**Hand-over note: foil liners into screw caps**

The customer fills and caps bottles in plastic. Today people press the aluminium foil liners into the caps by hand. They want a six-head machine that lays pre-cut liners into the caps, six at a time.

**Work**
- Caps: 40 mm across, 22 mm high. They come loose in bags, lying any way up, and must leave in single file, mouth up, with the liner inside.
- Liners: 37 mm across, up to 1 mm thick, about 1 g each, supplied in stacks.
- At least 100 caps a minute, two shifts, five days a week.
- Each liner within 1 mm of the cap's centre.
- Liners last at least 20 minutes and can be topped up while the machine runs.
- An upside-down cap that slips through must not damage anything.

**Place**
- Dry, heated packing hall.
- Floor space 3.0 m by 1.0 m, with 1.8 m of height.
- Caps go on to the next machine at 800 to 900 mm above the floor.
- No more than 400 kg in all. Staff roll it into place by hand, and it must then stand firm on an uneven floor.

**Supply and safety**
- 230 V single phase from a 10 A socket, no more than 900 W. Shop air at 0.5 MPa.
- An emergency stop within the operator's reach must cut power to the drives and let the air out.

**Volume and maker**
- We expect to sell 100 a year.
- We are a normal packaging-machine builder: machining, sheet metal, welding and assembly in house. Suppliers nearby do casting, forging, moulding, extrusion, spinning, printing, plating, coating and heat treatment, and the usual catalogues cover drives, pneumatics and controls.

## Design

**What a hundred caps a minute leaves me**

Six caps at a time means one cycle in 3.6 s. Each liner stack loses 16.7 liners a minute, so 20 minutes needs 333 liners, or 333 mm of stack. The forces are small. The hard parts are getting one liner off a stack, turning caps mouth up, and keeping both on the same centre.

**Stacks overhead, and a flip**

I could stand the stacks beside the belt and pick from the top. But the top sinks as liners go. At the end of a 333 mm stack, the head would travel 2 × 333 mm at 250 mm/s, which is 2.7 s before any sideways move. A lifter under each stack would cure that with six more mechanisms.

So I hang the stacks over the belt, where gravity feeds them and the open tops can be refilled while running. Cups pick from below, and the head must then turn over. From the stacks it drops 45 mm, flips 180 degrees, and drops to 109 mm in all. The travel takes 2 × 109/250 = 0.87 s and the two flips at 500 degrees/s take 0.72 s. That leaves 2 s for acceleration, vacuum and blow-off.

The 45 mm comes from the flip's room. A liner 83 mm from the axis sweeps a radius of 85 mm. At that height it clears the magazine's screw heads by 37 mm and the cap lips by 41 mm.

**Lift and flip**

The lift needs three heights. Two air cylinders in tandem would give them, but each new cap height would need new strokes. I use a 16 × 10 ball screw with a closed-loop stepper and a brake.

- The carriage and flip bar weigh about 10.5 kg by estimate, so 103 N. Pressing all six springs home takes 6 × 22 = 132 N. The drive is rated at 800 N.
- The driver limits a jam to 800 N too; normal work needs at most 132 N, and the rest is for speeding up. At 2,500 N, a jam would put 2,500 × 215/150 = 3.6 kN on the front bushes of the head slide, more than 20 mm ball bushes usually stand. At 800 N it puts 1.15 kN there, and one such bush usually stands about 1.37 kN at rest. The screw's bearing pair takes 3.2 kN.
- The screw and columns stand 150 mm behind the cups. In a jam under an end cup, 180 mm from the screw, 800 N × 180 mm shared by two 35 mm columns gives at most 17 MPa.
- Long ball bushes, 135 mm, carry the moment of normal work. A full jam would put 800 N × 0.18 m/2 = 72 N m on each, which is still to be checked against their rating.

The flip is a bought rotary air table of 4.6 N m. The six stems and plungers weigh about 0.6 kg some 50 mm off the axis, so they need 0.3 N m to hold. The table alone locates the bar endwise; the far journal has 0.5 mm of room. Vacuum enters the bar at both ends, on the left through the hollow table.

Each cup sits on a brass plunger with 23 mm of sprung stroke. An upside-down cap pushes it in 21 mm, or 22 mm with a 1 mm liner between. The spring starts at 9 N, more than the 4.6 N of a full stack, so the cups lift the stack 3 mm off its ledges before they pull.

**One liner, on centre**

Thirteen 10 mm stainless rods make six stacks, three to a stack, with neighbours sharing the front rods. The lowest liners sit in 37.5 mm throats in the magazine plate, which centre them within 0.25 mm. Two thin strips hold each stack by 1.5 mm at front and rear, and the lowest liner bows past them. How readily it bows depends on the foil, so each strip adjusts by 1.5 mm either way.

Below, one finger stops the first cap and another enters behind the sixth. A scalloped jaw then closes toward the rear guide rail. Jaw and rail leave 40.3 mm for a 40 mm cap, so the cap's centre stays within 0.2 mm of the cups' line and the cylinder's 100 N doesn't reach the slender rail. A handwheel shifts the whole head 64 mm along the belt, 2 mm a turn, to line it up.

**Belt**

A flat belt slides under held caps without harm, so it never has to stop. At 162 degrees/s and 76 mm from the drum's axis to the belt's middle it runs at 215 mm/s, and six caps (240 mm) change over in 1.1 s while the head is up. The worm gear motor's 17 N m gives 220 N of pull, far above the drag of light caps. It rides on the drum's shaft and comes off from outside.

**A feeder that shakes on its own stand**

Caps in bulk call for a bowl feeder. On the cabinet it would fill most of the deck and shake the head, so it gets its own stand and rubber mounts. Its track ends in a tongue 1 mm above the belt, touching nothing.

One magnet pulls the bowl down, and three packs of two leaf springs, leaning 35 degrees on a 150 mm radius, turn that into a twist. The bowl rises 150 × tan 35° = 105 mm a radian, while its ramps climb about 16. At 0.2 degree it rises 0.37 mm, inside the magnet's 1.3 mm gap. A scalloped comb tips mouth-down caps back into the bowl, and a wiper clears caps on edge.

Two shifts at 55 Hz are 3 million swings a day, so the leaves must last without limit. I estimate less than 250 MPa in them at full throw. They are waisted, because the twist also bends them edgewise, and tumbled to round the laser-cut edges.

**Making a hundred a year**

That volume pays for few tools, so beyond drilling jigs, one casting pattern and one spinning mandrel I choose processes that need none.

- The cabinet is sawn aluminium profile with bought brackets, and steel doors and panels, powder coated.
- Conveyor sides, bed and guides are stainless 304, cut by laser or sawn.
- Head plates and arms are 6061, milled in two set-ups where the shape allows. Dowels locate the arms and the magazine, one in a hole and one in a slot.
- Drums, hubs and stems are turned.
- The bowl is laser-cut stainless, with rolled walls and ramps cut as flat half rings, all welded but for the outlet's cover; its cone is spun.
- The feeder's base is the one casting. It is the counter mass, about 7 litres of iron or 50 kg. Sand casting asks for draft, and only the top and spigot are milled.

Drives, cylinders, bearings, bushes, screw, cups, castors and controls are bought.

**Tubes, wires and stopping**

Blue 6 mm tubes hang in loops beside the head, with slack for the lift and the shift. What comes from the head, belt and screen enters the cabinet through two gland plates in the deck; mains and feeder leads come in at the left panel, air at the right. There are two emergency stops in series, one on the conveyor's front and one below the screen. Either opens a safety relay, which drops two contactors in series and a dump valve. The lift's brake closes, and nothing restarts before reset and start are both pressed.

**Assembly and service**

Frame, panels and loaded electrical plate come first, then deck, head slide and columns. The conveyor is built aside on its rear plate and lowered onto its pedestals. Gates, carriage, top plate and magazine follow, then screen, wiring and doors. The feeder is built apart and plugs in. Later, the magazine lifts off two screws, the rear panel unscrews from outside, and the belt opens at its lace.

**Check against the brief**

- Six at a time: met. 100 a minute: the motion times allow it; to be tested, the bowl above all. It must deliver caps mouth up at 67 mm/s, and its resonance can only be tuned on the finished bowl.
- Within 1 mm of centre: 0.25 mm in the throat and about 0.3 mm between jaw and rail, where a cap can also shift 0.2 mm along the belt, make 0.55 mm. The plungers' play can add 0.2 mm at the pick and again at the release, so 0.95 mm before the flip's stops and the head's setting. That is too close: the plungers need a longer or tighter guide, and then it is to be tested.
- 20 minutes of liners: met, 472 mm of stack gives 28 minutes at 100 a minute. Refilled while running: missed until the head is guarded, though the open tops allow it.
- Upside-down cap: met, at most 22 mm of the 23 mm stroke.
- Two shifts: leaf life to be tested; the lift's 16,000 cycles and the rotary table's 32,000 swings a day are still to be checked against their makers' figures.
- Size: met without the guard, 2.60 × 0.90 m and 1.62 m high; the guard must keep within 3.0 × 1.0 × 1.8 m. Outlet height: met, 845 mm.
- 400 kg: my estimates run from 290 to 330 kg without the guard; to be weighed with it. Rolling: met on a smooth floor by eight castors rated 75 kg each, with about 50 kg on each of the cabinet's; a sill can put 100 kg on one, so it needs a ramp. Uneven floor: met for dips up to 10 mm by eight levelling feet, which have at least that much thread left.
- 900 W: belt 90, magnet 300, 24 V supply 150 and lift 800 N × 0.25 m/s = 200 make 740 W, leaving 160 W for losses; to be measured.
- 230 V and 10 A: met, the magnet's 2.5 A, the belt's 0.8 A and 3 A for the 24 V supply and lift (350 W at a power factor of 0.5) make 6.3 A. 0.5 MPa: the cylinders and rotary table are reckoned at it; what the ejector and blow-off leave of it is to be measured. Emergency stop: met, either button cuts the drives and lets the air out. From the screen, the conveyor's button is 1.1 m to the left and out of reach, so the screen has its own.

The weak spots come from my own choices, and stay open. Picking relies on the liner bowing past its strips under a cup's 11 N; the force must be measured on the customer's stiffest liners, and the strips drawn back if it takes more. Caps over 40.3 mm would bow the rear guide, so the customer must tell us the caps' largest diameter, and the jaw and the 40 mm pitch of cups and stacks be drawn to suit. Another cap size needs a new magazine plate, flip bar and jaw, and most likely a new bowl. And the head, which can press with 800 N, stands open for refilling and clearing jams, so safe running is missed: before release it needs a fixed guard wherever people can reach it while it runs, with a door for clearing jams that stops the machine when opened. The model doesn't have this guard. Still to be worked out are its openings for the belt, the gates and the stacks' mouths, its room for the tubes' loops, and the door's switch in the safety relay's circuit.

design.py (build123d, millimetres) builds the pieces and their assembly, and ends with product, the parts list, where each made piece names the folder of its shop programs. Its other words: bodies: what moves as one, the first standing still; joins: how the copies of a body hold; joints: a tree, each at 0 in the pose drawn; stops: copies that meet at the end of a range; couples: gears, screws, belts and cables; springs: their two ends; cables: drawn only; order: each copy with the way it comes from, and how far; show: about six seconds of the product at work; yearly: how many are made in a year; spec: the ratings, loads, sizes and flows of such a product; drives: what moves each axis; tools: tool points with their payload; unit: two parts of one bought reducer or screw. Part 1 of 6:

FILE: design.py
"""Six-head machine that lays aluminium foil liners into caps: bowl feeder, belt, gates, pick-and-flip head, magazines and controls.

X runs along the belt, Y to the back, Z up. The origin lies on the floor, under the belt's centre line, at the cabinet's middle.
"""

import math
from collections import defaultdict
from contextlib import contextmanager
from functools import cache
from itertools import product as combinations

from build123d import *


RIGHT, BACK, UP = Vector(1, 0, 0), Vector(0, 1, 0), Vector(0, 0, 1)
LEFT, FRONT, DOWN = -RIGHT, -BACK, -UP
CUT = Mode.SUBTRACT
CLEAR = {3: 3.4, 4: 4.5, 5: 5.5, 6: 6.6, 8: 9, 10: 11, 12: 13.5}  # clearance holes, ISO 273 medium
COUNTERBORE = {3: (6.5, 3.5), 4: (8, 4.5), 5: (10, 5.5), 6: (11, 7), 8: (15, 9), 10: (18, 11)}  # for ISO 4762 heads
PITCH = {3: 0.5, 4: 0.7, 5: 0.8, 6: 1, 8: 1.25, 10: 1.5, 12: 1.75, 16: 2}
BEARINGS = {6000: (10, 15.1, 26, 8), 6002: (15, 20.4, 32, 9), 6004: (20, 27, 42, 12), 7001: (12, 17.1, 28, 8)}  # bore, inner ring, outside, width
PRESS = 0.04  # a pressed shaft is this much over its hole
KEY_FIT = 0.03  # a P9 keyseat is this much under its key
SLIP = 0.05  # a located shaft is this much under its hole
LEAD_IN, RING_LEAD_IN = (0.5, 45), (0.8, 30)  # width and angle of the chamfer at a seat's mouth, and where an O-ring enters
SEATS = {number: (outside - 0.01, width) for number, (_, _, outside, width) in BEARINGS.items()}  # K7 bores for the outer rings, and their depth


def grid(xs, ys, zs):
    """Every point with one of these x, y and z."""
    return [Vector(p) for p in combinations(*(v if isinstance(v, (tuple, list)) else (v,) for v in (xs, ys, zs)))]


def pair(half, middle=0):
    return (middle - half, middle + half)


def polar(radius, degrees, z=0):
    return Vector(radius * math.cos(math.radians(degrees)), radius * math.sin(math.radians(degrees)), z)


# ---------------------------------------------------------------- sizes: cabinet
PROFILE, SLOT, LIP, SLOT_DEEP = 40, 8.2, 4.5, 12.2  # 40 series profile, slot 8
POST, POST_R, POST_CORE = 80, 40, 28  # corner post; its core lies this far from the inner faces
CAB_W, CAB_H, CAB_FRONT, CAB_Z = 880, 390, -220, 115
CAB_D = 640
CAB_Y, CAB_BACK, CAB_TOP, CAB_MID = CAB_FRONT + CAB_D / 2, CAB_FRONT + CAB_D, CAB_Z + CAB_H, CAB_Z + CAB_H / 2
BAY_W, BAY_D, BAY_H = CAB_W - 2 * POST, CAB_D - 2 * POST, CAB_H - 2 * PROFILE  # openings of the frame
RAIL_ZS = pair((CAB_H - PROFILE) / 2, CAB_MID)
RAIL_YS = pair((CAB_D - PROFILE) / 2, CAB_Y)
BRACKET, BRACKET_T = 38, 5  # inner corner brackets
DECK_T, DECK_OVER = 15, 4
DECK_Z = CAB_TOP + DECK_T
DECK_SCREWS = grid(pair(200), RAIL_YS, 0)
DECK_WAYS, DECK_WAY_D = [Vector(-330, 150), Vector(270, 200)], 60  # cable ways
DECK_CABLES = {  # for each tube and lead: its way, its diameter, and its place there by radius and angle
    **{f"left tube {k}": (0, 6, 22, 140 + 24 * k) for k in range(10)}, **{f"switch lead {k}": (0, 3, 11.5, 130 + 40 * k) for k in range(5)},
    "sensing tube": (0, 4, 11.5, 350), "stop": (0, 10, 0, 0), "lift motor": (0, 12, 19, 60), "left amplifier": (0, 4, 22, 112),
    **{f"right tube {k}": (1, 6, 21, 180 + 28 * k) for k in range(2)}, **{f"limit {k}": (1, 4, 21, 105 + 22 * k) for k in range(3)},
    **{f"screen {k}": (1, 3, 9, 160 + 70 * k) for k in range(1, 5)}, "screen 0": (1, 8, 20, 300), "screen 5": (1, 5, 20, 345), "right amplifier": (1, 4, 21, 250), "belt motor": (1, 8, 20, 30)}
FLOOR_T, PAD_T = 1.5, 10
CASTOR_X, CASTOR_HOLES, CASTOR_H, CASTOR_TRAIL, WHEEL_D = 260, (61.5, 51.5), 100, 30, 75
CASTOR_YS = (RAIL_YS[0] + CASTOR_HOLES[1] / 2, RAIL_YS[1] - CASTOR_HOLES[1] / 2)
CASTOR_SCREWS = grid(pair(CASTOR_HOLES[0] / 2), pair(CASTOR_HOLES[1] / 2), 0)
FOOT_TOP, FOOT_STUD = 45, 100  # M16 levelling feet
SKIN, SKIN_R = 1.2, 1.5  # doors and panels
DOOR_W, DOOR_H, DOOR_D, DOOR_X = 356, 306, 15, 179.5
HINGE_X, HINGE_T, HINGE_H, HINGE_ZS, HINGE_HOLE = 359, 6, 54, pair(68), (21, 14)
LOCK_X, LOCK_Z = 50, 5
PLATE_RIVETS = grid(pair(69, 215 - DOOR_X), 0, pair(44, 65))  # for the rating plate
PANEL_D, PANEL_SCREW_X, PANEL_LAP = 30, 150, 12
MULLION_W, MULLION_T, CATCH_X, CATCH_Z = 70, 5, 25, 110
LOCK_REACH = PROFILE + MULLION_T + 0.5  # the cam passes behind the mullion
DOOR_TONGUE, DOOR_TONGUE_Z = (16, 16, 2, 40), -80  # on the left door; the locked right door traps it
ISOLATOR_AT, INLET_AT = Vector(195, 0, 77), Vector(-180, 0, 110)  # on the left panel
FEEDER_SOCKETS = {"Feeder": (22, Vector(-110, 0, 0)), "Signal": (12, Vector(-60, 0, 0))}  # there too: thread and place
REGULATOR_AT, AIR_WAY_AT = Vector(-165, 0, 70), Vector(-205, 0, -95)  # on the right panel
WALL_SCREWS = grid(0, 0, pair(18))
WALL_STUD, DOOR_STUD, STUD_L = Vector(-120, SKIN, 60), Vector(135, SKIN, -115), 18  # earth studs
RIGHT_STUD, REAR_STUD = Vector(120, SKIN, 60), Vector(-335, 0, 60)
BOARD_LUG, DECK_LUG, EARTH_LUG_T = Vector(260, 0, 130), Vector(200, 300), 3
BOARD_W, BOARD_H, BOARD_T = 620, 380, 4  # electrical plate and all on it
BOARD_SCREWS = grid(pair(270), 0, pair((CAB_H - PROFILE) / 2))
DIN_X, DIN_Z, DIN_L, TERMINAL_PITCH = -25, 85, 530, 7.5
DIN_SCREWS = grid(pair(DIN_L / 2 - 8, DIN_X), 0, DIN_Z)
DIN_UNITS = {"Breaker": ((-255,), 36, 81, 70), "Contactor": ((-212, -165), 45, 77, 85), "Safety relay": ((-128,), 23, 100, 112), "Power supply": ((-88,), 40, 125, 113),
             "PLC": ((15,), 150, 90, 75), "Speed controller": ((120,), 45, 90, 80), "Terminal block": ((185,), 70, 45, 42)}  # x of each copy, width, height, depth
DRIVER_AT, MANIFOLD_AT, EJECTOR_AT, DUMP_AT = Vector(-225, 0, -80), Vector(110, 0, -85), Vector(-75, 0, -95), Vector(272, 0, -85)
VALVE_XS, MANIFOLD_END = [22 * k - 55 for k in range(6)], 79  # vacuum, blow-off, infeed gate, jaw, outfeed gate, flip
DRIVER_SCREWS, MANIFOLD_SCREWS, EJECTOR_SCREWS, DUMP_SCREWS = grid(0, 0, pair(69)), grid(pair(MANIFOLD_END - 6), 0, 0), grid(pair(20), 0, 0), grid(pair(23), 0, 22)
DOUBLE_VALVES = (1, 5)  # these have two coils
BLOW_OUTLETS, BLOW_THROTTLE_L = grid(VALVE_XS[1], -65, pair(9.5)), 30  # a needle throttle in each outlet of the blow-off valve
VACUUM_OUTLETS, GAUGE_PORT = grid(pair(7), -46, -5), Vector(0, -46, 6)

# ---------------------------------------------------------------- sizes: work and conveyor
CAP_D, CAP_H, LINER_D = 40, 22, 37
HEADS, HEAD_X = 6, 32
STEM_XS = [CAP_D * (k - (HEADS - 1) / 2) for k in range(HEADS)]
BELT_Z, BELT_T, BELT_W = 845, 2, 100
DRUM_D, DRUM_W, DRUM_WEB, DRUM_RIM, CROWN = 150, 104, 60, 10, 0.4  # the drive drum's crown centres the belt
DRUM_Z = BELT_Z - BELT_T - DRUM_D / 2
IDLER_X, DRIVE_X = -944, 883
SIDE_XS, SIDE_ZS, SIDE_T, SIDE_R, SIDE_Y = (-1035, 965), (645, 840), 6, 65, 60
INNER_Y = SIDE_Y - SIDE_T
SPACER_D = 16
BED_SPACERS, LOW_SPACERS = grid((-772, -252, 215, 679), 0, 811), grid((-908, -628, 518, 676, 745), 0, 675)
BED_XS, BED_T, BED_H = (-862, 800), 2, 50
SPARE_HOLES = [Vector(464, 0, 777), Vector(464, 0, 721), Vector(613, 0, 777), Vector(787, 0, 777), Vector(925, 0, 818), Vector(939, 0, 801), Vector(-1015, 0, 793)]
TAKE_UP, TAKE_UP_SLOT, TAKE_UP_X = (70, 12, 50), 50, -946
TAKE_UP_SCREWS = grid(pair(24), 0, pair(18))
HOUSING_D, HOUSING_T = 84, 16
HOUSING_SCREWS = [polar(32.5, a) for a in range(0, 360, 90)]  # the 65 circle of a size 030 worm box
KNOCK_OUTS = [polar(19, a) for a in range(70, 360, 120)]  # a punch drives the bearing out through these
SHAFT_D, SHAFT_END_D, SHAFT_END_L, GEARBOX_W = 25, 14, 56, 63
GEARBOX_Y = SIDE_Y + HOUSING_T + 9  # the gear motor rides on the shaft, and comes off from outside
TORQUE_ARM_T, TORQUE_ANGLE, TORQUE_BUSH = 4, 225, (8.4, 26, 14)  # its arm, with a rubber bush
TORQUE_AT, TORQUE_SPACER = polar(85, TORQUE_ANGLE), GEARBOX_Y - TORQUE_BUSH[2] - SIDE_Y
DRUM_KEY, GEARBOX_KEY = (8, 7, 40), (5, 5, 40)  # DIN 6885 A
PEDESTAL_X, PEDESTAL_W, PEDESTAL_T, PEDESTAL_H, PEDESTAL_FOOT = 365, 132, 12, 220, 30
PEDESTAL_SCREWS, PEDESTAL_TOES = grid(pair(44), 0, (160, 207)), grid(pair(44), 0, PEDESTAL_FOOT / 2)
PEDESTAL_BOLTS = grid(pair(25), 0, 0)
HOLDER, HOLDER_Z, HOLDER_SCREWS = (64, 12, 44), 40, grid(pair(20), 0, 14)
AMPLIFIER, AMPLIFIER_Z, AMPLIFIER_SCREWS = (80, 9, 32), 28, grid(pair(12), 0, 7)
GUIDE, GUIDE_Y, GUIDE_X0 = (6, 12), CAP_D / 2 + 0.5, -985  # guide rails
GUIDE_SHIFT = -0.3  # both rails are set forward, so that the rear one backs the caps under the cups
GUIDE_ENDS, GUIDE_ZS = {-1: 865, 1: 916}, {-1: 853, 1: 856}  # front, rear
GUIDE_XS = {-1: (-718, -463, -276, 568, 746), 1: (-718, -463, 256, 792)}
ROD_D, ROD_L, GUIDE_POST_D, GUIDE_POST_L, GUIDE_POST_Y = 10, 124, 12, 172, 40
GUIDE_BASE_Z, GUIDE_BASE_SCREWS, KNOB_STUD = 750, grid(0, 0, pair(29)), 20
STOP_AT, STOP_BOX, STOP_SCREWS = Vector(-591, -SIDE_Y, 770), (80, 56, 88), grid(0, 0, pair(28))
STOP_WAY = STOP_AT + Vector(0, -16, -STOP_BOX[2] / 2)

# ---------------------------------------------------------------- sizes: gates
GATE_RAIL_XS, GATE_RAIL_Z = (-250, 426), 775
GATE_Y, GATE_Z = -SIDE_Y - PROFILE, 835  # the rail's face and the uprights' top
ANGLE_XS, ANGLE, ANGLE_DROP = (-141, 79, 268), (45, 34, 42, 4), 28
UPRIGHT_T, GUSSET, GUSSET_SCREW = 10, (50, 70), 25
NARROW, WIDE = (60, 100), (85, 85)  # uprights
SHELF_YS, CYLINDER_YS = (-75, 20), (-70, 20)
GATES = {"Infeed": dict(x=-100, upright=NARROW, shelf=12, body=(36, 38), bore=16, stroke=20, screws=[Vector(-12, -55), Vector(12, 10)]),
         "Jaw": dict(x=HEAD_X, upright=WIDE, shelf=20, body=(80, 34), bore=16, stroke=20, screws=[Vector(-14, -55), Vector(14, 10)]),
         "Outfeed": dict(x=178, upright=NARROW, shelf=25, body=(50, 20), bore=10, stroke=30, screws=[Vector(0, -55), Vector(0, 10)])}
PORT_YS = (-45, -5)
TOOL_Y, TOOL_T = 22, 10  # the cylinders' tool plates
JAW_T, JAW_Z, JAW_BITE, JAW_SCREWS = 6, 5, 11, grid(pair(35), 27, 0)
FINGER_T, FINGER_H, FINGER_Z = 3, 18, 870  # the fingers pass over the front guide
FINGERS = {"Infeed": dict(x=HEAD_X + STEM_XS[0] - CAP_D / 2 + FINGER_T / 2, side=-1, base=30, blade=35, screws=(-11, -1)),  # it enters the notch behind the sixth cap
           "Outfeed": dict(x=HEAD_X + STEM_XS[-1] + CAP_D / 2, side=1, base=46, blade=44, screws=(-4, 12))}  # the first cap stops on it
STRIP, STRIP_Z, FIBRE_Z = (18, 6, 205), 670, 865
FIBRE_XS = (HEAD_X + STEM_XS[0], 240)  # the sixth cap in, and the caps going out

# ---------------------------------------------------------------- sizes: head
SLIDE_XS, SLIDE_YS, SLIDE_T = (-155, 195), (-24, 256), 15
SLIDE_BOLTS = grid((-105, 20, 145), 5, 0) + grid((-105, 145), 165, 0)
SLIDE_BAR, SLIDE_BAR_SCREWS = (12, 30), grid(pair(128, 20), 0, SLIDE_T / 2)
END_T, END_H, END_YS, END_BOLT_YS = 20, 50, (33, 247), (85, 195)
WAY_D, WAY_YS, WAY_Z, RECESS = 20, (65, 215), 565, 4
SLIDER, SLIDER_X, SLIDER_RISE, SLIDER_SCREWS = (50, 54, 41), 98, 21, grid(pair(20), pair(20), 0)  # SC20UU
SHIFT_Y, SHIFT_BLOCK, SHIFT_SCREWS = 115, (40, 48, 44), grid(0, pair(17), -14)
SHIFT_NUT, SHIFT_NUT_X, SHIFT_NUT_SCREWS = (20, 40, 34), -107, grid(0, pair(13), 0)
SHIFT_JOURNAL, SHIFT_THREAD = 69, 111
FOOT_Z, FOOT_W, PLATE_T = WAY_Z + SLIDER_RISE, 250, 20
COLUMN_D, COLUMN_X, COLUMN_Y = 35, 92, 150
TOP_Z, TOP_W, TOP_YS, LAP = 1118, 304, (70, 205), 30
COLUMN_L = TOP_Z - FOOT_Z - PLATE_T + 2 * RECESS
LAP_SCREWS, LAP_PINS = grid(pair(135), 85, 0), grid(pair(110), 85, 0)
LAP_GAP = 0.3  # the lap's shoulders stand clear, so that its dowels alone locate the magazine
PIN_PLAY = 1  # of two dowels, the second sits in a slot that leaves it this much each way along their line
MAGAZINE_W, MAGAZINE_FRONT, STACK_D, THROAT_D = 294, -35, LINER_D + 0.8, LINER_D + 0.5  # the rods' circle, and the way through the plate, which centres the lowest liners
THROAT_LEAD_IN = (0.8, 30)  # its mouth is wider than a liner strays between the rods, so no edge meets the liners
LEDGE, LEDGE_Y, LEDGE_PLAY = (250, 18, 0.8), LINER_D / 2 - 1.5, 1.5  # two strips under the stacks, which the lowest liner bows past; each is set in or out to suit the foil
LEDGE_SCREWS = grid((-2 * CAP_D, 0, 2 * CAP_D), 28, 0)
STACK_ROD_D, STACK_ROD_L, STACK_SOCKET, TIP_L, TIP_R, TIP_ANGLE = 10, 464, 12, 26, 15, 35
STACK_R = (STACK_D + STACK_ROD_D) / 2
FRONT_RODS = [Vector(x, -math.sqrt(STACK_R**2 - (CAP_D / 2) ** 2)) for x in [s - CAP_D / 2 for s in STEM_XS] + [STEM_XS[-1] + CAP_D / 2]]
REAR_RODS = grid(STEM_XS, STACK_R, 0)
BREAKOUT_D = 6  # where a rod's socket opens into a throat, its feather edges are milled away
BREAKOUTS = [at + (rod - at).normalized() * THROAT_D / 2 for at in grid(STEM_XS, 0, 0) for rod in FRONT_RODS + REAR_RODS if (rod - at).length < CAP_D]
BAR, BAR_L, BAR_BORE, PILOT_D = 40, 294, 10, 12
STEM_D, STEM_H, STEM_FLANGE, STEM_SCREWS, CUP_H = 25, 51, (38, 3), grid(0, pair(15.5), 0), 12  # the height includes the plunger's head
PLUNGER_HEAD, PLUNGER_NECK_D, PLUNGER_ROD_D, PLUNGER_STROKE = (21, 13), 14, 8, CAP_H + 1  # each cup gives way by more than a cap's height
STEM_SPIGOT, STEM_BORE, AIR_BORE, SNAP_WIRE = (14, 10), PLUNGER_HEAD[0] + 0.25, 4.2, 0.8
SLEEVE_H, PLUNGER_TAIL = STEM_H + CUP_H - PLUNGER_STROKE, STEM_SPIGOT[1] + 2.5
PLUNGER_SPRING = dict(wire=1.2, outer=20, active_coils=5, free_length=52, fitted_length=STEM_H - PLUNGER_HEAD[1] - STEM_FLANGE[1])  # 9 N at rest, 22 N pushed home
CUP_REACH = BAR / 2 + STEM_H + CUP_H
CUP_PRESS = 3  # at the top, the cups lift the stacks this far off their ledges
FLIP_Z = TOP_Z + CUP_PRESS - CUP_REACH
FLIP_DROP, SEAT_DROP, LIFT = 45, 109, 113  # down to the flip, to the liners' seat in the caps, and to the lower buffers
COLLAR_D, COLLAR_H, BUFFER_T = 57, 15, 3
ARM_X, LEFT_ARM_T, RIGHT_ARM_T = BAR_L / 2 + 2, 20, 25
FLIP_END_ROOM = 0.5  # between the journal's collar and its bearing, so that the rotary table alone locates the bar endwise
CARRIAGE_YS, CARRIAGE_Z = pair(45, COLUMN_Y), -22
ARM_SCREW_YS, ARM_PIN_YS, ARM_PIN = pair(20, COLUMN_Y), pair(36, COLUMN_Y), (6, 20)  # the dowels keep the flip's axis level
BUSH, BUSH_FLANGE, BUSH_SCREWS = (52, 135), (82, 13), [polar(33.5, a) for a in range(45, 360, 90)]  # LMFC35L: two rows of balls take the carriage's moment
BUSH_SEAT = (14, 8.6)  # its counterbores
BUSH_ZS = pair(BUSH[1] / 2, FLIP_Z + CARRIAGE_Z + PLATE_T + BUSH_FLANGE[1] / 2)
LIFT_OVER = TOP_Z - BUFFER_T - BUSH_ZS[1]  # up to the upper buffers
ROTARY_L, ROTARY_Y, ROTARY_ZS, TABLE_D, TABLE_T = 80, 60, (-40, 62), 68, 8
ROTARY_SCREWS, ROTARY_PORTS, SWITCH_AT = grid(0, pair(45), (-28, 50)), grid(-66, (-25, 5), ROTARY_ZS[1]), Vector(-12, 0, ROTARY_ZS[1])
HUB_T = LEFT_ARM_T + 2 - TABLE_T
ROTARY_PILOT, ROTARY_RECESS, TABLE_PILOT, TABLE_BORE = (72, 3), (22, 12), (16, 4), 10  # the rotary cylinder's locating boss and bore, and its table's
HUB_PIN, HUB_PIN_AT = (4, 24), Vector(15.5, 0)  # it clocks table, hub and bar
PIPE_D, PIPE_BORE, PIPE_GRIP, PIPE_SEAL, GLAND_FLANGE = 8, 6, 13, (8, 16, 7), (26, 2)  # the vacuum's way through the hollow table
GLAND_L = ROTARY_RECESS[1] - 0.5
PIPE_L = PIPE_GRIP + TABLE_T + ROTARY_L - GLAND_L + PIPE_SEAL[2] + 0.5
TABLE_SCREWS, BAR_SCREWS = [polar(27.5, a) for a in range(0, 360, 90)], grid(pair(12), pair(12), 0)
STRAP, STRAP_AT, STRAP_SCREWS = (78, 3, 28), Vector(-20, -ROTARY_Y, 23), grid(pair(30), 0, pair(8))
SCREW_D, LEAD, NUT_D, NUT_SCREWS = 16, 10, 28, [polar(19, a) for a in range(45, 360, 90)]  # DIN 69051 ball screw
SCREW_TOP = TOP_Z + PLATE_T - 2 * BEARINGS[7001][3]
SCREW_L = SCREW_TOP - FOOT_Z - PLATE_T
RETAINER_SCREWS = [polar(22, a) for a in range(45, 360, 90)]
RETAINER_D, RETAINER_GAP = 58, 0.3  # the plate is spot-faced under the retainer, so that this clamps the outer rings
CHEEK, CHEEK_X, CHEEK_SCREWS = (15, 90, 59), 60.5, grid(0, pair(30), 0)
MOTOR_PLATE, MOTOR_SCREWS, MOTOR_PILOT = (136, 100, 15), grid(pair(34.8), pair(34.8), 0), 73  # NEMA 34
MOTOR_Z = TOP_Z + PLATE_T + CHEEK[2] + MOTOR_PLATE[2]
MOTOR_GLAND = Vector(0, 51, 130)
GUARD_H, GUARD_SCREW_Z = 38, 40
LIMIT_RAIL, LIMIT_X, LIMIT_SCREWS = (35, 3, 290), -4, grid(pair(9), 0, -PLATE_T / 2)

# ---------------------------------------------------------------- sizes: screen
SCREEN_BOX, SCREEN_T, SCREEN_SLOPE, SCREEN_AT = (268, 85, 225), 1.5, 40, Vector(538, 56, 1334)
TOUCH, TOUCH_CUT, TOUCH_Z, TOUCH_SCREWS = (226, 163), (192, 138), 18, grid(pair(104), 0, pair(73))  # 7 inch panel
BUTTONS, LAMP_AT = grid(pair(92), 0, -88), Vector(SCREEN_BOX[0] / 2, 36, 28)
SCREEN_STOP_AT, SCREEN_STOP_RING = Vector(0, 0, -88), (22.3, 42, 1)  # the second emergency stop, as the conveyor's is out of reach from here
BACK_T, CLEAT, CLEAT_SCREW_ZS = 3, (15, 8, 180), pair(70)
POST_D, POST_WALL, POST_Y, POST_Z = 45, 2, 100, 690
CLAMP_ZS, CLAMP_T, CLAMP_SCREWS = (710, 815), 20, grid(pair(44), 0, 0)

# ---------------------------------------------------------------- sizes: feeder
STAND, TUBE, TUBE_WALL, STAND_ZS, STAND_TOP_T, STAND_CAP_T = 500, 50, 3, (122, 350), 4, 8
LEG_X, STAND_Z = (STAND - TUBE) / 2, STAND_ZS[1] + STAND_TOP_T
STAND_STUD = Vector(STAND / 2 - TUBE, -LEG_X, 235)  # an earth stud on the controller's leg
CONTROLLER_X, CONTROLLER_SCREWS = 208, grid(216, -STAND / 2, (162, 336))
MOUNT_D, MOUNT_H, MOUNT_R, MOUNT_ANGLES, LUG_T, LUG_REACH = 50, 45, 165, range(45, 360, 90), 5, 55
MOUNTS = [polar(MOUNT_R, a) for a in MOUNT_ANGLES]
BASE_Z, BASE_R, BASE_H, SPIGOT_R, SPIGOT_H, BOSS_R, BOSS_H = STAND_Z + LUG_T + MOUNT_H, 202, 52, 191, 12, 135, 33
BASE_TOP, BASE_DRAFT, COIL_WAY = BASE_H + SPIGOT_H, 2, polar(165, 0)
WELL_R, WELL, DRAINS = 50, 8, grid(pair(25), pair(25), 0)  # the drain holes also hold the casting on the mill
DISC_Z, DISC_T, DISC_R = 638, 12, 190
DRIVE_GAP = DISC_Z - BASE_Z - BASE_TOP
PACK_R, PACK_ANGLES, LEAN, LEAF, LEAF_GRIP = 150, (90, 210, 330), 35, (50, 5, 184), 78  # leaf springs and their seats; the bowl lifts 105 mm a radian, the ramps climb 16
LEAF_GAP = 1  # a spacer at each clamp keeps a pack's two leaves from rubbing
PACK_T = 2 * LEAF[1] + LEAF_GAP
LEAF_WAIST, WAIST_R = 12, 40  # each leaf tapers from both clamps to a rounded waist, which gives edgewise as the bowl twists
SEAT_H, SEAT_BACK, SEAT_BOLT_Y, LEAF_XS, LEAF_CLAMP = 30, -25, -10, pair(13), (6, 28)
ARMATURE, ARMATURE_SCREWS, AIR_GAP = (140, 60, 20), grid(pair(58), 0, 0), 1.3
COIL_SCREWS, COIL_SPACER, COIL_PLATE = grid(pair(58), pair(40), 0), 22, 8  # the spacers are shimmed to the air gap
COIL_Z = BASE_Z + BASE_TOP + COIL_SPACER
COVER_R, COVER_T, COVER_H, SEAM_ANGLE = SPIGOT_R + 0.2, 1, 180, 235
COVER_SCREW_ANGLES, HALVES = (SEAM_ANGLE + 60, SEAM_ANGLE + 120), (0, 180)  # two halves, which come off under the bowl
BASE_SCREW_ANGLES = [a + half for half in HALVES for a in COVER_SCREW_ANGLES]
CLASP, CLASP_ZS, CLASP_SCREW_ANGLE = (12, 2, 12), (14, 158), SEAM_ANGLE - 3  # degrees, thickness, height
TAPPING_SCREW, TAPPING_CORE = (3.5, 9.5), 2.7  # ST3.5, and its hole in 1 mm sheet
BOWL_T, BOWL_FLOOR, TRACK_W, SEAM = 2, 6, 55, 0.1
BOWL_R, BOWL_OFFSET, BOWL_Z = 177, -15, DISC_Z + DISC_T + BOWL_FLOOR  # the spiral's first half turn
GROWTH = (TRACK_W + BOWL_T + 2 * SEAM) / 2  # each half turn is this much larger
TRACK_Z = BELT_Z + 1 + BOWL_T - BOWL_Z
CANT = 6  # the ramps fall toward their walls by this angle, which keeps the caps there
CANT_DROP = TRACK_W * math.tan(math.radians(CANT))
RISE, RIM_Z, RIM_END, SELECTOR_ZS = (TRACK_Z + CANT_DROP) / 4, 258, 35, (131, 215)
FEEDER = Vector(-1272, BOWL_R + 6.5 * GROWTH - BOWL_T - SEAM - TRACK_W / 2)
OUTLET_X = GUIDE_X0 - 3 - FEEDER.X - BOWL_OFFSET  # the track stops 3 short of the guide rails
OUTLET, OUTLET_START, OUTLET_STRAP_XS, TONGUE = (43, 25), -51, (-20, 120, 245), 36  # the outlet's clear width and height
OUTLET_COVER = (16, 4)  # a strip over the caps; jams are cleared through the gaps beside it
RIB_ANGLE, RIB_R, RIB_TIP, RIB_GAP = 295, 405, 10, 0.2  # a rib under the outlet keeps its first mode near 80 Hz
CONE_R, CONE_FLAT, CONE_ANGLE, CONE_T, CONE_HOLE = 112, 30, 15, 1.5, 28
BOWL_SCREWS = [polar(130, a) for a in range(0, 360, 40)]  # they carry the bowl's twist
SELECTOR_ANGLE, SELECTOR_R, SELECTOR_LEDGE, SELECTOR_TEETH = 184, 296, 10, 26  # the caps' wall there; from it to the scallops' roots, and to the tips
SCALLOP_D, SCALLOP_PITCH, COMB_ANGLES, COMB_R = 24, 6, (148, 196, 234), 244  # pitch in degrees; the comb starts, widens and ends
TRACK_GUIDE_H, LEAD_IN_R, LEAD_OUT_R, LEAD_OUT_END = 16, 500, 224, (302, 260)  # the lead-out ends at this radius and angle, on the outlet


# ---------------------------------------------------------------- features that many pieces share
def facing(at, way, across=None):
    """A place whose z points this way."""
    way = Vector(way)
    return Location(Plane(origin=at, x_dir=across or (BACK if abs(way.X) > 0.999 else RIGHT - way * way.X), z_dir=way))


def moved(points, by):
    return [Vector(p) + Vector(by) for p in points]


def carried(place, points):
    return [(place * Pos(p)).position for p in points]


def turned(place, way):
    return (place * Pos(way)).position - place.position


def block(xs, ys, zs, mode=Mode.ADD, r=0, about=Axis.Z):
    """A cuboid between these limits, with its edges along one axis rounded."""
    solid = Solid.make_box(xs[1] - xs[0], ys[1] - ys[0], zs[1] - zs[0], Plane((xs[0], ys[0], zs[0])))
    add(solid.fillet(r, solid.edges().filter_by(about)) if r else solid, mode=mode)


def bosses(points, way, d, length, mode=Mode.ADD):
    with Locations(*[facing(p, way) for p in points]):
        Cylinder(d / 2, length, align=(Align.CENTER, Align.CENTER, Align.MIN), mode=mode)


def holes(points, way, d, depth):
    """Holes into a face that looks this way."""
    bosses(points, -Vector(way), d, depth, CUT)


def seats(points, way, d, depth, lead=LEAD_IN):
    """Holes that take a fit, with a lead-in."""
    width, degrees = lead
    holes(points, way, d, depth)
    with Locations(*[facing(p, -Vector(way)) for p in points]):
        Cone(d / 2 + width, d / 2, width / math.tan(math.radians(degrees)), align=(Align.CENTER, Align.CENTER, Align.MIN), mode=CUT)


def counterbores(points, way, m, depth):
    holes(points, way, CLEAR[m], depth)
    holes(points, way, *COUNTERBORE[m])


def countersinks(points, way, m, depth):
    """For ISO 10642 heads."""
    holes(points, way, CLEAR[m], depth)
    with Locations(*[facing(p, -Vector(way)) for p in points]):
        Cone(1.12 * m, m / 2, 0.62 * m, align=(Align.CENTER, Align.CENTER, Align.MIN), mode=CUT)


def face(points):
    return Face(Wire.make_polygon([Vector(p) for p in points]))


def spun(profile, mode=Mode.ADD, at=Location()):
    """Revolves a half section of (radius, z) about z."""
    add(at * Solid.revolve(face([(r, 0, z) for r, z in profile]), 360, Axis.Z), mode=mode)


def hexagon(at, way, flats, length, mode=Mode.ADD):
    add(facing(at, way) * Solid.extrude(face([polar(flats / math.sqrt(3), a) for a in range(0, 360, 60)]), (0, 0, length)), mode=mode)


def slots(points, way, along, length, width, depth):
    with BuildSketch() as slot:
        SlotOverall(length, width)
    for p in points:
        extrude(facing(p, way, along) * slot.sketch, amount=-depth, mode=CUT)


def channel(width, depth, t, r):
    """Section of a sheet folded to a U, its back on y = 0."""
    with BuildSketch() as section:
        with Locations((0, depth)):
            RectangleRounded(width, 2 * depth, r + t)
            RectangleRounded(width - 2 * t, 2 * (depth - t), r, mode=CUT)
        Rectangle(width, depth, align=(Align.CENTER, Align.MIN), mode=Mode.INTERSECT)
    return section.sketch


def angle(a, b, t, r):
    """Section of a sheet folded to an L, with legs along x and y."""
    with BuildSketch() as section:
        with Locations((a, b)):
            RectangleRounded(2 * a, 2 * b, r + t)
            RectangleRounded(2 * (a - t), 2 * (b - t), r, mode=CUT)
        Rectangle(a, b, align=Align.MIN, mode=Mode.INTERSECT)
    return section.sketch


def pan(width, depth, height, t, r):
    """A sheet with four folded edges: its face on y = 0, its edges toward +y."""
    extrude(channel(width, depth, t, r), amount=height / 2 - t - r, both=True)
    extrude(Rot(0, 90, 0) * channel(height, depth, t, r), amount=width / 2 - t - r, both=True)


def sector(centre, r0, r1, start, sweep_angle, z0, z1):
    """A part of a ring about an upright axis."""
    section = face([(r0, 0, z0), (r1, 0, z0), (r1, 0, z1), (r0, 0, z1)])
    return Pos(centre) * Rot(0, 0, start) * Solid.revolve(section, sweep_angle, Axis.Z)


def wound(centre, section, start, sweep_angle, rise):
    """A section of (radius, z), swept about an upright axis while it climbs by rise."""
    path = Edge.make_helix(rise * 360 / sweep_angle, rise, sum(r for r, _ in section) / len(section))
    return Pos(centre) * Rot(0, 0, start) * Solid.sweep(face([(r, 0, z) for r, z in section]), path, is_frenet=True)


def helical(centre, r0, r1, start, sweep_angle, z0, z1, rise):
    """A part of a ring that climbs by rise."""
    return wound(centre, [(r0, z0), (r1, z0), (r1, z1), (r0, z1)], start, sweep_angle, rise) if rise else sector(centre, r0, r1, start, sweep_angle, z0, z1)


def t_slot(x, y, degrees):
    """The section of a slot 8 whose mouth lies at x, y and looks along y turned by degrees."""
    half = [(SLOT / 2, 1), (SLOT / 2, -LIP), (10, -LIP), (10, 5 - SLOT_DEEP), (5, -SLOT_DEEP)]
    return Pos(x, y) * Rot(0, 0, degrees) * face([(-u, v) for u, v in half] + half[::-1])


def female(points, way, d, depth, pitch=None):
    return [{"male": False, "d": d, "pitch": pitch or PITCH[d], "from": list(Vector(p)), "to": list(Vector(p) - Vector(way) * depth)} for p in points]


def male(at, way, d, length, pitch=None):
    return [{"male": True, "d": d, "pitch": pitch or PITCH[d], "from": list(Vector(at)), "to": list(Vector(at) + Vector(way) * length)}]


O = [Vector()]


# ---------------------------------------------------------------- standard parts
@cache
def make_cap_screw(m, length):
    head, key = {3: (5.5, 2.5), 4: (7, 3), 5: (8.5, 4), 6: (10, 5), 8: (13, 6), 10: (16, 8), 12: (18, 10)}[m]
    with BuildPart() as screw:
        spun([(0, -length), (m / 2 - 0.5, -length), (m / 2, 0.5 - length), (m / 2, 0), (head / 2, 0), (head / 2, 0.9 * m), (0.45 * head, m), (0, m)])
        hexagon((0, 0, m), DOWN, key, 0.55 * m, CUT)
    return screw.part


@cache
def make_button_screw(m, length):
    head, high, key = {4: (7.6, 2.2, 2.5), 5: (9.5, 2.75, 3), 6: (10.5, 3.3, 4)}[m]
    with BuildPart() as screw:
        spun([(0, -length), (m / 2 - 0.5, -length), (m / 2, 0.5 - length), (m / 2, 0), (head / 2, 0), (head / 2, 0.15 * high), (0.42 * head, 0.55 * high), (0.24 * head, high), (0, high)])
        hexagon((0, 0, high), DOWN, key, 0.6 * high, CUT)
    return screw.part


@cache
def make_sunk_screw(m, length):
    with BuildPart() as screw:
        spun([(0, -length), (m / 2 - 0.5, -length), (m / 2, 0.5 - length), (m / 2, -0.62 * m), (1.12 * m, 0), (0, 0)])
        hexagon((0, 0, 0), DOWN, {5: 3, 6: 4, 8: 5}[m], 0.4 * m, CUT)
    return screw.part


@cache
def make_tapping_screw():
    d, length = TAPPING_SCREW
    with BuildPart() as screw:
        spun([(0, -length), (d / 2, 2.5 - length), (d / 2, 0), (d, 0), (d, 1.5), (0.7 * d, 2.6), (0, 2.6)])
        for a, b in ((2, 0.4), (0.4, 2)):  # cross recess
            block(pair(a), pair(b), (1, 2.6), CUT)
    return screw.part


@cache
def make_set_screw(m, length):
    with BuildPart() as screw:
        spun([(0, -length), (m / 2 - 0.6, -length), (m / 2, 0.6 - length), (m / 2, 0), (0, 0)])
        hexagon((0, 0, 0), DOWN, m / 2, 0.4 * length, CUT)
    return screw.part


@cache
def make_hex_screw(m, length):
    with BuildPart() as screw:
        spun([(0, -length), (m / 2 - 0.6, -length), (m / 2, 0.6 - length), (m / 2, 0), (0, 0)])
        hexagon((0, 0, 0), UP, NUTS[m][0], 2 * m / 3)
    return screw.part


NUTS = {6: (10, 5.2), 16: (24, 14.8)}  # ISO 4032


@cache
def make_nut(m, flats=None, high=None):
    flats, high = (flats, high) if flats else NUTS[m]
    with BuildPart() as nut:
        hexagon((0, 0, 0), UP, flats, high)
        holes(O, DOWN, m, high)
    return nut.part


@cache
def make_lock_nut(m):
    flats, high = NUTS[m]
    with BuildPart() as nut:
        add(make_nut(m))
        spun([(m / 2, high), (0.47 * flats, high), (0.4 * flats, high + 0.3 * m), (m / 2, high + 0.3 * m)])  # the collar with its nylon ring
    return nut.part


@cache
def make_pin(d, length):
    with BuildPart() as pin:
        spun([(0, 0), (d / 2 - 0.5, 0), (d / 2, 0.5), (d / 2, length - 0.5), (d / 2 - 0.5, length), (0, length)])
    return pin.part


@cache
def make_ring(bore, outside, length):
    with BuildPart() as ring:
        bosses(O, UP, outside, length)
        holes(O, DOWN, bore, length)
    return ring.part


@cache
def make_inner_ring(number):
    bore, middle, _, width = BEARINGS[number]
    return make_ring(bore, middle, width)


@cache
def make_outer_ring(number):
    _, middle, outside, width = BEARINGS[number]
    land = outside / 2 - 2.5
    with BuildPart() as ring:
        spun([(middle / 2 + 0.05, 0.3), (land, 0.3), (land, 0), (outside / 2, 0), (outside / 2, width), (land, width), (land, width - 0.3), (middle / 2 + 0.05, width - 0.3)])
    return ring.part


@cache
def make_o_ring(bore, cord):
    with BuildPart() as ring:
        Torus((bore + cord) / 2, cord / 2)
    return ring.part


@cache
def make_key(width, height, length):
    with BuildPart() as key:
        with BuildSketch():
            SlotOverall(length, width)
        extrude(amount=height)
    return key.part


@cache
def make_hammer_nut():
    with BuildPart() as nut:
        extrude(Plane.YZ * face([(-9.5, 0), (-9.5, -2.5), (-7, -5), (7, -5), (9.5, -2.5), (9.5, 0)]), amount=3.9, both=True)
        for length, amount, mode in ((19, -5, Mode.INTERSECT), (7.8, 2.2, Mode.ADD)):  # head, then neck
            with BuildSketch() as plan:
                Rectangle(7.8, length)
                fillet([v for v in plan.vertices() if v.X * v.Y > 0], 3.5)  # two round corners let it turn one way
            extrude(amount=amount, mode=mode)
        holes([(0, 0, 3)], UP, 6, 9)
    return nut.part


ELBOW_RISE, ELBOW_REACH = 13, 21


@cache
def make_elbow():
    with BuildPart() as elbow:
        bosses(O, DOWN, 5, 4)
        hexagon((0, 0, 0), UP, 8, 4)
        bosses([(0, 0, 4)], UP, 10, 15)
        bosses([(-6, 0, ELBOW_RISE)], RIGHT, 12.8, ELBOW_REACH + 6)
        holes([(ELBOW_REACH, 0, ELBOW_RISE)], RIGHT, 6, 12)
        holes([(9, 0, ELBOW_RISE)], RIGHT, 3, 10.5)
        holes([(0, 0, -4)], DOWN, 2.5, ELBOW_RISE + 4)
    return elbow.part


@cache
def make_throttle():
    with BuildPart() as throttle:
        add(make_elbow())
        hexagon((0, 0, 19), UP, 7, 2.5)  # lock nut and needle
        bosses([(0, 0, 21.5)], UP, 5, 5)
    return throttle.part


@cache
def make_fitting():
    with BuildPart() as fitting:
        bosses(O, DOWN, 5, 4)
        hexagon((0, 0, 0), UP, 12, 7)
        bosses([(0, 0, 7)], UP, 11.5, 14)
        holes([(0, 0, ELBOW_REACH)], UP, 6, 12)
        holes([(0, 0, -4)], DOWN, 2.5, 14)
    return fitting.part


Y_PIECE_L, Y_PIECE_X, PUSH_IN = 42, 6.5, 12
STUBS = {"Long vacuum stub": (88, 24), "Short vacuum stub": (36, 5)}  # length, and degrees of sag


def stub_path(name):
    length, sag = STUBS[name]
    with BuildLine(Plane.XZ) as path:
        Line((0, 0), (0, PUSH_IN))
        bend = JernArc((0, PUSH_IN), (0, 1), (length - 2 * PUSH_IN) / math.radians(sag), sag)
        Line(bend @ 1, bend @ 1 + (bend % 1) * PUSH_IN)
    return path.wire()


def make_stub(name):
    with BuildPart() as tube:
        with BuildSketch():
            Circle(3)
            Circle(2, mode=CUT)
        sweep(path=stub_path(name))
    return tube.part


@cache
def make_y_piece():
    with BuildPart() as piece:
        bosses(O, UP, 13, 20)
        block(pair(Y_PIECE_X + 7), pair(7), (16, Y_PIECE_L), r=6.8)
        holes(O, DOWN, 6, 12)
        holes(grid(pair(Y_PIECE_X), 0, Y_PIECE_L), UP, 6, 12)
        block(pair(Y_PIECE_X + 1.5), pair(1.5), (20, Y_PIECE_L - 11), CUT)
        holes(O, DOWN, 3, 21)
    return piece.part


# ---------------------------------------------------------------- cabinet
@cache
def profile_bar(length):
    with BuildPart() as bar:
        with BuildSketch():
            RectangleRounded(PROFILE, PROFILE, 2)
            for a in range(0, 360, 90):
                add(t_slot(*list(polar(PROFILE / 2, a + 90))[:2], a), mode=CUT)
            with GridLocations(30, 30, 2, 2):
                RectangleRounded(5.5, 5.5, 1, mode=CUT)
            Circle(3.4, mode=CUT)
        extrude(amount=length)
    return bar.part


def make_long_rail():
    return profile_bar(BAY_W)


def make_short_rail():
    return profile_bar(BAY_D)


@cache
def make_corner_post():
    near, far, wall = PROFILE / 2, POST - PROFILE / 2, 2.5
    with BuildSketch() as hollow:
        with Locations((SLOT_DEEP + wall, SLOT_DEEP + wall)):
            Rectangle(POST - SLOT_DEEP - 2 * wall, POST - SLOT_DEEP - 2 * wall, align=Align.MIN)
        fillet(hollow.vertices().sort_by(Axis((0, 0, 0), (1, 1, 0)))[-1], POST_R - wall)
        with Locations((POST, near), (near, POST)):
            Rectangle(2 * (SLOT_DEEP + wall), 2 * (SLOT_DEEP + wall), mode=CUT)
        with Locations((POST_CORE, POST_CORE)):
            Rectangle(27, 27, mode=CUT)
        with Locations((far, far)):
            Rectangle(POST, wall, rotation=45, mode=CUT)
    with BuildPart() as post:
        with BuildSketch() as section:
            Rectangle(POST, POST, align=Align.MIN)
            fillet(section.vertices().sort_by(Axis((0, 0, 0), (1, 1, 0)))[-1], POST_R)
            for slot in (t_slot(0, near, 90), t_slot(0, far, 90), t_slot(near, 0, 180), t_slot(far, 0, 180), t_slot(POST, near, 270), t_slot(near, POST, 0)):
                add(slot, mode=CUT)
            add(hollow.sketch, mode=CUT)
            with Locations((7.5, POST / 2), (POST / 2, 7.5)):
                RectangleRounded(9, 9, 2, mode=CUT)
            with Locations((POST_CORE, POST_CORE)):
                Circle(7, mode=CUT)
        extrude(amount=CAB_H)
        holes([(POST_CORE, POST_CORE, 0)], DOWN, 16, 50)
    return post.part


@cache
def make_corner_bracket():
    with BuildPart() as bracket:
        extrude(face([(0, 0), (BRACKET, 0), (BRACKET, BRACKET_T), (BRACKET_T, BRACKET), (0, BRACKET)]), amount=17.5, both=True)
        block((BRACKET_T, BRACKET), (BRACKET_T, BRACKET), pair(14.5), CUT)
        holes([(PROFILE / 2, BRACKET_T)], BACK, CLEAR[6], BRACKET_T)
        holes([(BRACKET_T, PROFILE / 2)], RIGHT, CLEAR[6], BRACKET_T)
    return bracket.part


def slot_cover(length):
    with BuildPart() as cover:
        w = SLOT / 2
        half = [(w, 0), (w, LIP), (w + 0.4, LIP), (w - 0.2, LIP + 2), (w - 0.8, LIP + 2), (w - 0.8, 0.8)]  # a barb behind each lip
        extrude(face(half + [(-x, y) for x, y in half[::-1]]), amount=length / 2, both=True)
    return cover.part


@cache
def make_rail_cover():
    return slot_cover(BAY_W)


END_COVER_L = (CAB_H - HINGE_H) / 2 - HINGE_ZS[1]


@cache
def make_end_cover():
    return slot_cover(END_COVER_L)


@cache
def make_middle_cover():
    return slot_cover(2 * HINGE_ZS[1] - HINGE_H)


def make_floor():
    with BuildPart() as floor:
        with BuildSketch():
            RectangleRounded(CAB_W - 20, BAY_D, 5)
            RectangleRounded(BAY_W, CAB_D - 20, 5)
        extrude(amount=FLOOR_T)
        holes(grid([x + dx for x in pair(CASTOR_X) for dx in pair(CASTOR_HOLES[0] / 2)], [y - CAB_Y for y in RAIL_YS], 0), DOWN, CLEAR[6], FLOOR_T)
    return floor.part


def castor_seat(t, through):
    with BuildPart() as pad:
        block(pair(46), pair(38), (0, t), r=5)
        for p in CASTOR_SCREWS:
            holes([p], DOWN, CLEAR[6] if through and p.Y < 0 else 6, t)
    return pad.part


@cache
def make_castor_pad():
    return castor_seat(PAD_T, True)


@cache
def make_castor_plate():
    with BuildPart() as plate:
        block(pair(38.5), pair(33.5), (-2.5, 0), r=6)
        bosses([(0, 0, -2.5)], DOWN, 50, 9)
        holes(CASTOR_SCREWS, UP, CLEAR[6], 2.5)
    return plate.part


AXLE = Vector(-CASTOR_TRAIL, 0, WHEEL_D / 2 - CASTOR_H)


@cache
def make_castor_fork():
    with BuildPart() as fork:
        extrude(Plane.XZ * face([(24, -11.5), (-30, -11.5), (AXLE.X - 10, AXLE.Z), (AXLE.X - 5, AXLE.Z - 9), (AXLE.X + 7, AXLE.Z - 9), (24, -20)]), amount=18.5, both=True)
        block(pair(50), pair(16), (-CASTOR_H, -14), CUT)
        bosses([AXLE + FRONT * 18.5], BACK, 8, 37)
        for way in (FRONT, BACK):
            hexagon(AXLE + way * 18.5, way, 13, 3.5)
    return fork.part


@cache
def make_castor_wheel():
    r = WHEEL_D / 2
    with BuildPart() as wheel:
        half = [(4.1, 15.8), (10, 15.8), (12, 7), (r - 12, 7), (r - 10, 12.5), (r - 3, 12.5), (r, 8)]
        spun(half + [(u, -v) for u, v in half[::-1]], at=facing(AXLE, BACK))
    return wheel.part


@cache
def make_foot_pad():
    with BuildPart() as pad:
        spun([(0, 0), (42, 0), (42, 8), (36, 20), (18, 32), (0, 32)])
    return pad.part


@cache
def make_foot_stud():
    with BuildPart() as stud:
        hexagon((0, 0, 32), UP, 24, FOOT_TOP - 32)
        bosses([(0, 0, FOOT_TOP)], UP, 16, FOOT_STUD)
    return stud.part


def make_deck():
    with BuildPart() as deck:
        block(pair(CAB_W / 2 + DECK_OVER), pair(CAB_D / 2 + DECK_OVER, CAB_Y), (0, DECK_T), r=POST_R + DECK_OVER)
        holes(DECK_SCREWS, DOWN, CLEAR[6], DECK_T)
        holes(SLIDE_BOLTS + [p + RIGHT * x for x in pair(PEDESTAL_X) for p in PEDESTAL_BOLTS], DOWN, 8, DECK_T)
        holes(DECK_WAYS, DOWN, DECK_WAY_D, DECK_T)
        holes([DECK_LUG], DOWN, 4, 8)
    return deck.part


def make_gland_plate(way):
    # Each cable is pushed through a membrane of its own, which seals and grips it; those that stay shut are left off
    r = DECK_WAY_D / 2
    with BuildPart() as plate:
        spun([(0, -5), (r - 1.5, -5), (r - 1.5, -DECK_T - 4), (r - 0.4, -DECK_T - 4), (r + 0.4, -DECK_T - 0.2), (r - 0.1, -DECK_T - 0.2), (r - 0.1, 0), (r + 4, 0), (r + 3, 3), (0, 3)])
        for _, d, radius, degrees in [c for c in DECK_CABLES.values() if c[0] == way]:
            holes([polar(radius, degrees, 3)], UP, d, 8)
    return plate.part


PANEL_SCREWS = grid(pair(PANEL_SCREW_X), PROFILE / 2, 0)


def panel(width):
    extrude(Rot(0, 90, 0) * channel(BAY_H, PANEL_D, SKIN, SKIN_R), amount=width / 2 - 1, both=True)
    holes(moved(PANEL_SCREWS, UP * BAY_H / 2), UP, CLEAR[6], BAY_H)


REAR_SCREWS = grid((-2 * PANEL_SCREW_X, 0, 2 * PANEL_SCREW_X), 0, pair((CAB_H - PROFILE) / 2))


def make_rear_panel():
    # It lies on the frame, and comes off from outside
    with BuildPart() as sheet:
        block(pair(BAY_W / 2 + PANEL_LAP), (-SKIN, 0), pair(BOARD_H / 2), r=5, about=Axis.Y)
        holes(REAR_SCREWS, BACK, CLEAR[6], SKIN)
        slots(grid(pair(200), 0, [-100 + 20 * k for k in range(11)]), BACK, RIGHT, 120, 5, SKIN)  # vents
    return sheet.part


def make_left_panel():
    with BuildPart() as sheet:
        panel(BAY_D)
        for at in (ISOLATOR_AT, INLET_AT):
            holes(moved(WALL_SCREWS, at), FRONT, CLEAR[4], SKIN)
            holes([at], FRONT, 17, SKIN)
        for m, at in FEEDER_SOCKETS.values():
            holes([at], FRONT, m + 0.3, SKIN)
    return sheet.part


def make_right_panel():
    with BuildPart() as sheet:
        panel(BAY_D)
        holes(moved(WALL_SCREWS, REGULATOR_AT), FRONT, CLEAR[4], SKIN)
        holes([AIR_WAY_AT], FRONT, 16, SKIN)
    return sheet.part


@cache
def make_grommet():
    with BuildPart() as grommet:
        spun([(6, -2), (10, -2), (10, 0), (8, 0), (8, SKIN), (10, SKIN), (10, SKIN + 2), (6, SKIN + 2)])
    return grommet.part


@cache
def make_cord_grip():
    with BuildPart() as grip:
        spun([(6, -10), (7.5, -10), (8.3, -4), (8.3, -3.1), (7.95, -3.1), (7.95, 0), (10, 0), (10, 3), (8, 5), (6, 5)])
    return grip.part


def ribs(r, zs):
    # Half section of soft ribs in a bore of this radius. They are drawn nearly as flat as the bore presses them; free, they stand 0.4 higher
    return [p for z in zs for p in ((r - 0.2, z), (r + 0.09, z), (r + 0.09, z + 1), (r - 0.2, z + 3))]


def make_lead_grip():
    with BuildPart() as grip:
        spun([(4, -5), (8, -5), (10, -3), (10, -1), (7.8, -1), *ribs(8, (2, 6)), (7.5, 10), (4, 10)])
    return grip.part

@cache
def make_earth_stud():
    with BuildPart() as stud:
        spun([(0, 0), (4, 0), (4, 1), (6, 1), (6, 4), (3, 4), (3, STUD_L), (0, STUD_L)])  # flange, ring lugs and toothed washer
        hexagon((0, 0, 4), UP, *NUTS[6])
    return stud.part


def make_earth_lug():
    with BuildPart() as lug:
        add(make_ring(4.3, 9, EARTH_LUG_T))
        block((3, 16), pair(2.5), (0, EARTH_LUG_T))
    return lug.part


def make_door_tongue():
    a, b, t, h = DOOR_TONGUE
    with BuildPart() as tongue:
        extrude(angle(a, b, t, t), amount=h / 2, both=True)
    return tongue.part


def door_screws(side):
    return grid(side * (HINGE_X - HINGE_HOLE[0] - DOOR_X), 0, [z + dz for z in HINGE_ZS for dz in pair(HINGE_HOLE[1])])


def make_left_door():
    with BuildPart() as door:
        pan(DOOR_W, DOOR_D, DOOR_H, SKIN, SKIN_R)
        holes(door_screws(-1), FRONT, CLEAR[6], SKIN)
    return door.part


def make_right_door():
    with BuildPart() as door:
        pan(DOOR_W, DOOR_D, DOOR_H, SKIN, SKIN_R)
        holes(door_screws(1), FRONT, CLEAR[6], SKIN)
        holes(PLATE_RIVETS, FRONT, 6, SKIN)
        holes([(LOCK_X - DOOR_X, 0, LOCK_Z)], FRONT, 22.3, SKIN)
    return door.part


def hinge_leaf(side, knuckles):
    """The pin runs along z; the leaf lies behind it, toward +x or -x."""
    block(sorted((side * (HINGE_T + 0.3), side * 31)), (0, HINGE_T), pair(HINGE_H / 2), r=2.5, about=Axis.Y)
    for z0, z1 in knuckles:
        bosses([(0, 0, z0)], UP, 2 * HINGE_T - 0.2, z1 - z0)
        block(sorted((0, side * 10)), (0, HINGE_T), (z0, z1))
    countersinks(grid(side * HINGE_HOLE[0], 0, pair(HINGE_HOLE[1])), FRONT, 6, HINGE_T)


@cache
def make_post_leaf():
    with BuildPart() as leaf:
        hinge_leaf(1, [(-HINGE_H / 2, -13), (13, HINGE_H / 2)])
        bosses([(0, 0, -13)], UP, 5, 26)
    return leaf.part


@cache
def make_door_leaf():
    with BuildPart() as leaf:
        hinge_leaf(-1, [(-12.9, 12.9)])
        holes([(0, 0, 13)], UP, 5.1, 26)
    return leaf.part


def make_lock_body():
    with BuildPart() as body:
        block(pair(16), (-5, 0), pair(50), r=15, about=Axis.Y)
        bosses(O, BACK, 22, 14)
        bosses([(0, 14, 0)], BACK, 18, LOCK_REACH - 14.2)
        holes([(0, -5, 0)], FRONT, 10.1, LOCK_REACH + 5)
        add(facing((0, -5, 0), BACK) * sector((0, 0), 4, 10, 0, 180, 0, 3), mode=CUT)  # a quarter turn for the handle's lug
    return body.part


def make_lock_handle():
    with BuildPart() as handle:
        block(pair(10), (-10, -5.1), (-42, 32), r=9.5, about=Axis.Y)
        bosses([(0, -5.1, 0)], BACK, 10, LOCK_REACH + 5.1)
        add(facing((0, -5.1, 0), BACK) * sector((0, 0), 4, 9.8, 0, 90, 0, 3))
        block(pair(3.5), (LOCK_REACH, LOCK_REACH + 2.8), pair(3.5))
        holes([(0, LOCK_REACH + 2.8, 0)], BACK, 4, 10)
        holes([(0, -10, -24)], FRONT, 11, 1)  # key barrel
    return handle.part


def make_lock_cam():
    with BuildPart() as cam:
        block((-40, 10), (0, 3), pair(10), r=5, about=Axis.Y)
        block(pair(3.6), (0, 3), pair(3.6), CUT)
    return cam.part


def make_mullion():
    with BuildPart() as strip:
        block(pair(MULLION_W / 2), (0, MULLION_T), pair(BOARD_H / 2), r=4, about=Axis.Y)
        holes(grid(0, 0, pair((CAB_H - PROFILE) / 2)), FRONT, CLEAR[6], MULLION_T)
        holes(grid(pair(CATCH_X), 0, CATCH_Z), FRONT, 5, MULLION_T)
    return strip.part


@cache
def make_door_catch():
    with BuildPart() as catch:
        bosses(O, DOWN, 5, 5)
        hexagon((0, 0, 0), UP, 10, 30)
        bosses([(0, 0, 30)], UP, 20, PROFILE - SKIN - 30)
    return catch.part


# Controls on the walls: each is drawn with its wall on y = 0 and the outside toward -y.
def make_isolator_block():
    with BuildPart() as switch:
        block(pair(23), (SKIN, 60), pair(26), r=4, about=Axis.Y)
        holes(moved(WALL_SCREWS, BACK * SKIN), FRONT, 4, 10)
        holes(grid(pair(10), 60, pair(14)), BACK, 7, 4)  # terminals
    return switch.part


def make_isolator_plate():
    with BuildPart() as plate:
        block(pair(33), (-16, 0), pair(33), r=5, about=Axis.Y)
        holes(moved(WALL_SCREWS, FRONT * 16), FRONT, CLEAR[4], 16)
        holes(moved(WALL_SCREWS, FRONT * 16), FRONT, 8, 11)
    return plate.part


def make_isolator_handle():
    with BuildPart() as handle:
        bosses([(0, -16, 0)], FRONT, 26, 6)
        extrude(Plane.YZ * face([(-22, -32), (-22, 14), (-34, 10), (-41, -32)]), amount=7, both=True)
    return handle.part


def make_inlet_box():
    with BuildPart() as box:
        block(pair(43), (-52, 0), pair(58), r=6, about=Axis.Y)
        holes(WALL_SCREWS, BACK, 4, 10)
        holes(O, BACK, 16, 12)
        holes([FRONT * 1.8], BACK, 24, 12)
        holes([(0, -52, -15)], FRONT, 30, 8)
    return box.part


def make_mains_plug():
    with BuildPart() as plug:
        bosses([(0, -44, -15)], FRONT, 30, 8)
        bosses([(0, -52, -15)], FRONT, 38, 30)
        bosses([(0, -72, -15)], DOWN, 16, 55)
    return plug.part


SOCKET_L, SOCKET_KEY = 14, (2, 1)  # the key's width and height


def socket_key(m, mode):
    width, high = SOCKET_KEY
    block((0, m / 2 - 1 + high), pair(width / 2), (3, SOCKET_L), mode)


def make_socket(m):
    with BuildPart() as socket:
        spun([(0, -SOCKET_L), (m / 2, -SOCKET_L), (m / 2, 0), (m / 2 + 3, 0), (m / 2 + 3, 3), (m / 2 - 1, 3), (m / 2 - 1, SOCKET_L), (0, SOCKET_L)])
        socket_key(m, Mode.ADD)
    return socket.part


def plug_mouth(m):
    return Vector(1.5 * m, 0, 24 + m / 2)


def make_plug(m):
    with BuildPart() as plug:
        spun([(0, SOCKET_L), (m / 2 - 1, SOCKET_L), (m / 2 - 1, 4), (m / 2 + 2, 4), (m / 2 + 2, 18), (m / 2, 18), (m / 2, 24 + m), (0, 24 + m)])  # locking ring and shell
        bosses([plug_mouth(m)], LEFT, 0.7 * m, 1.5 * m)  # cord clamp
        socket_key(m, CUT)
    return plug.part


REGULATOR_Y = -50


def make_regulator_body():
    with BuildPart() as body:
        block(pair(18), (-5, 0), pair(26))
        block(pair(14), (REGULATOR_Y, -5), pair(8))
        block(pair(20), pair(20, REGULATOR_Y), pair(18), r=4)
        spun([(0, -18), (16, -18), (16, -60), (6, -72), (4, -84), (0, -84)], at=Pos(0, REGULATOR_Y))  # filter bowl and drain
        for way in (LEFT, RIGHT):
            bosses([way * 20 + BACK * REGULATOR_Y], way, 15, 16)
            holes([way * 36 + BACK * REGULATOR_Y], way, 8, 12)
        holes(WALL_SCREWS, BACK, 4, 5)
    return body.part


def make_regulator_knob():
    with BuildPart() as knob:
        spun([(0, 18), (13, 18), (13, 28), (16, 30), (16, 66), (13, 72), (0, 72)], at=Pos(0, REGULATOR_Y))
    return knob.part


def make_electrical_plate():
    with BuildPart() as plate:
        block(pair(BOARD_W / 2), (0, BOARD_T), pair(BOARD_H / 2), r=5, about=Axis.Y)
        holes(BOARD_SCREWS, FRONT, CLEAR[6], BOARD_T)
        holes([BOARD_LUG] + DIN_SCREWS + moved(DRIVER_SCREWS, DRIVER_AT) + moved(MANIFOLD_SCREWS, MANIFOLD_AT) + moved(EJECTOR_SCREWS, EJECTOR_AT) + moved(DUMP_SCREWS, DUMP_AT), FRONT, 4, BOARD_T)
    return plate.part
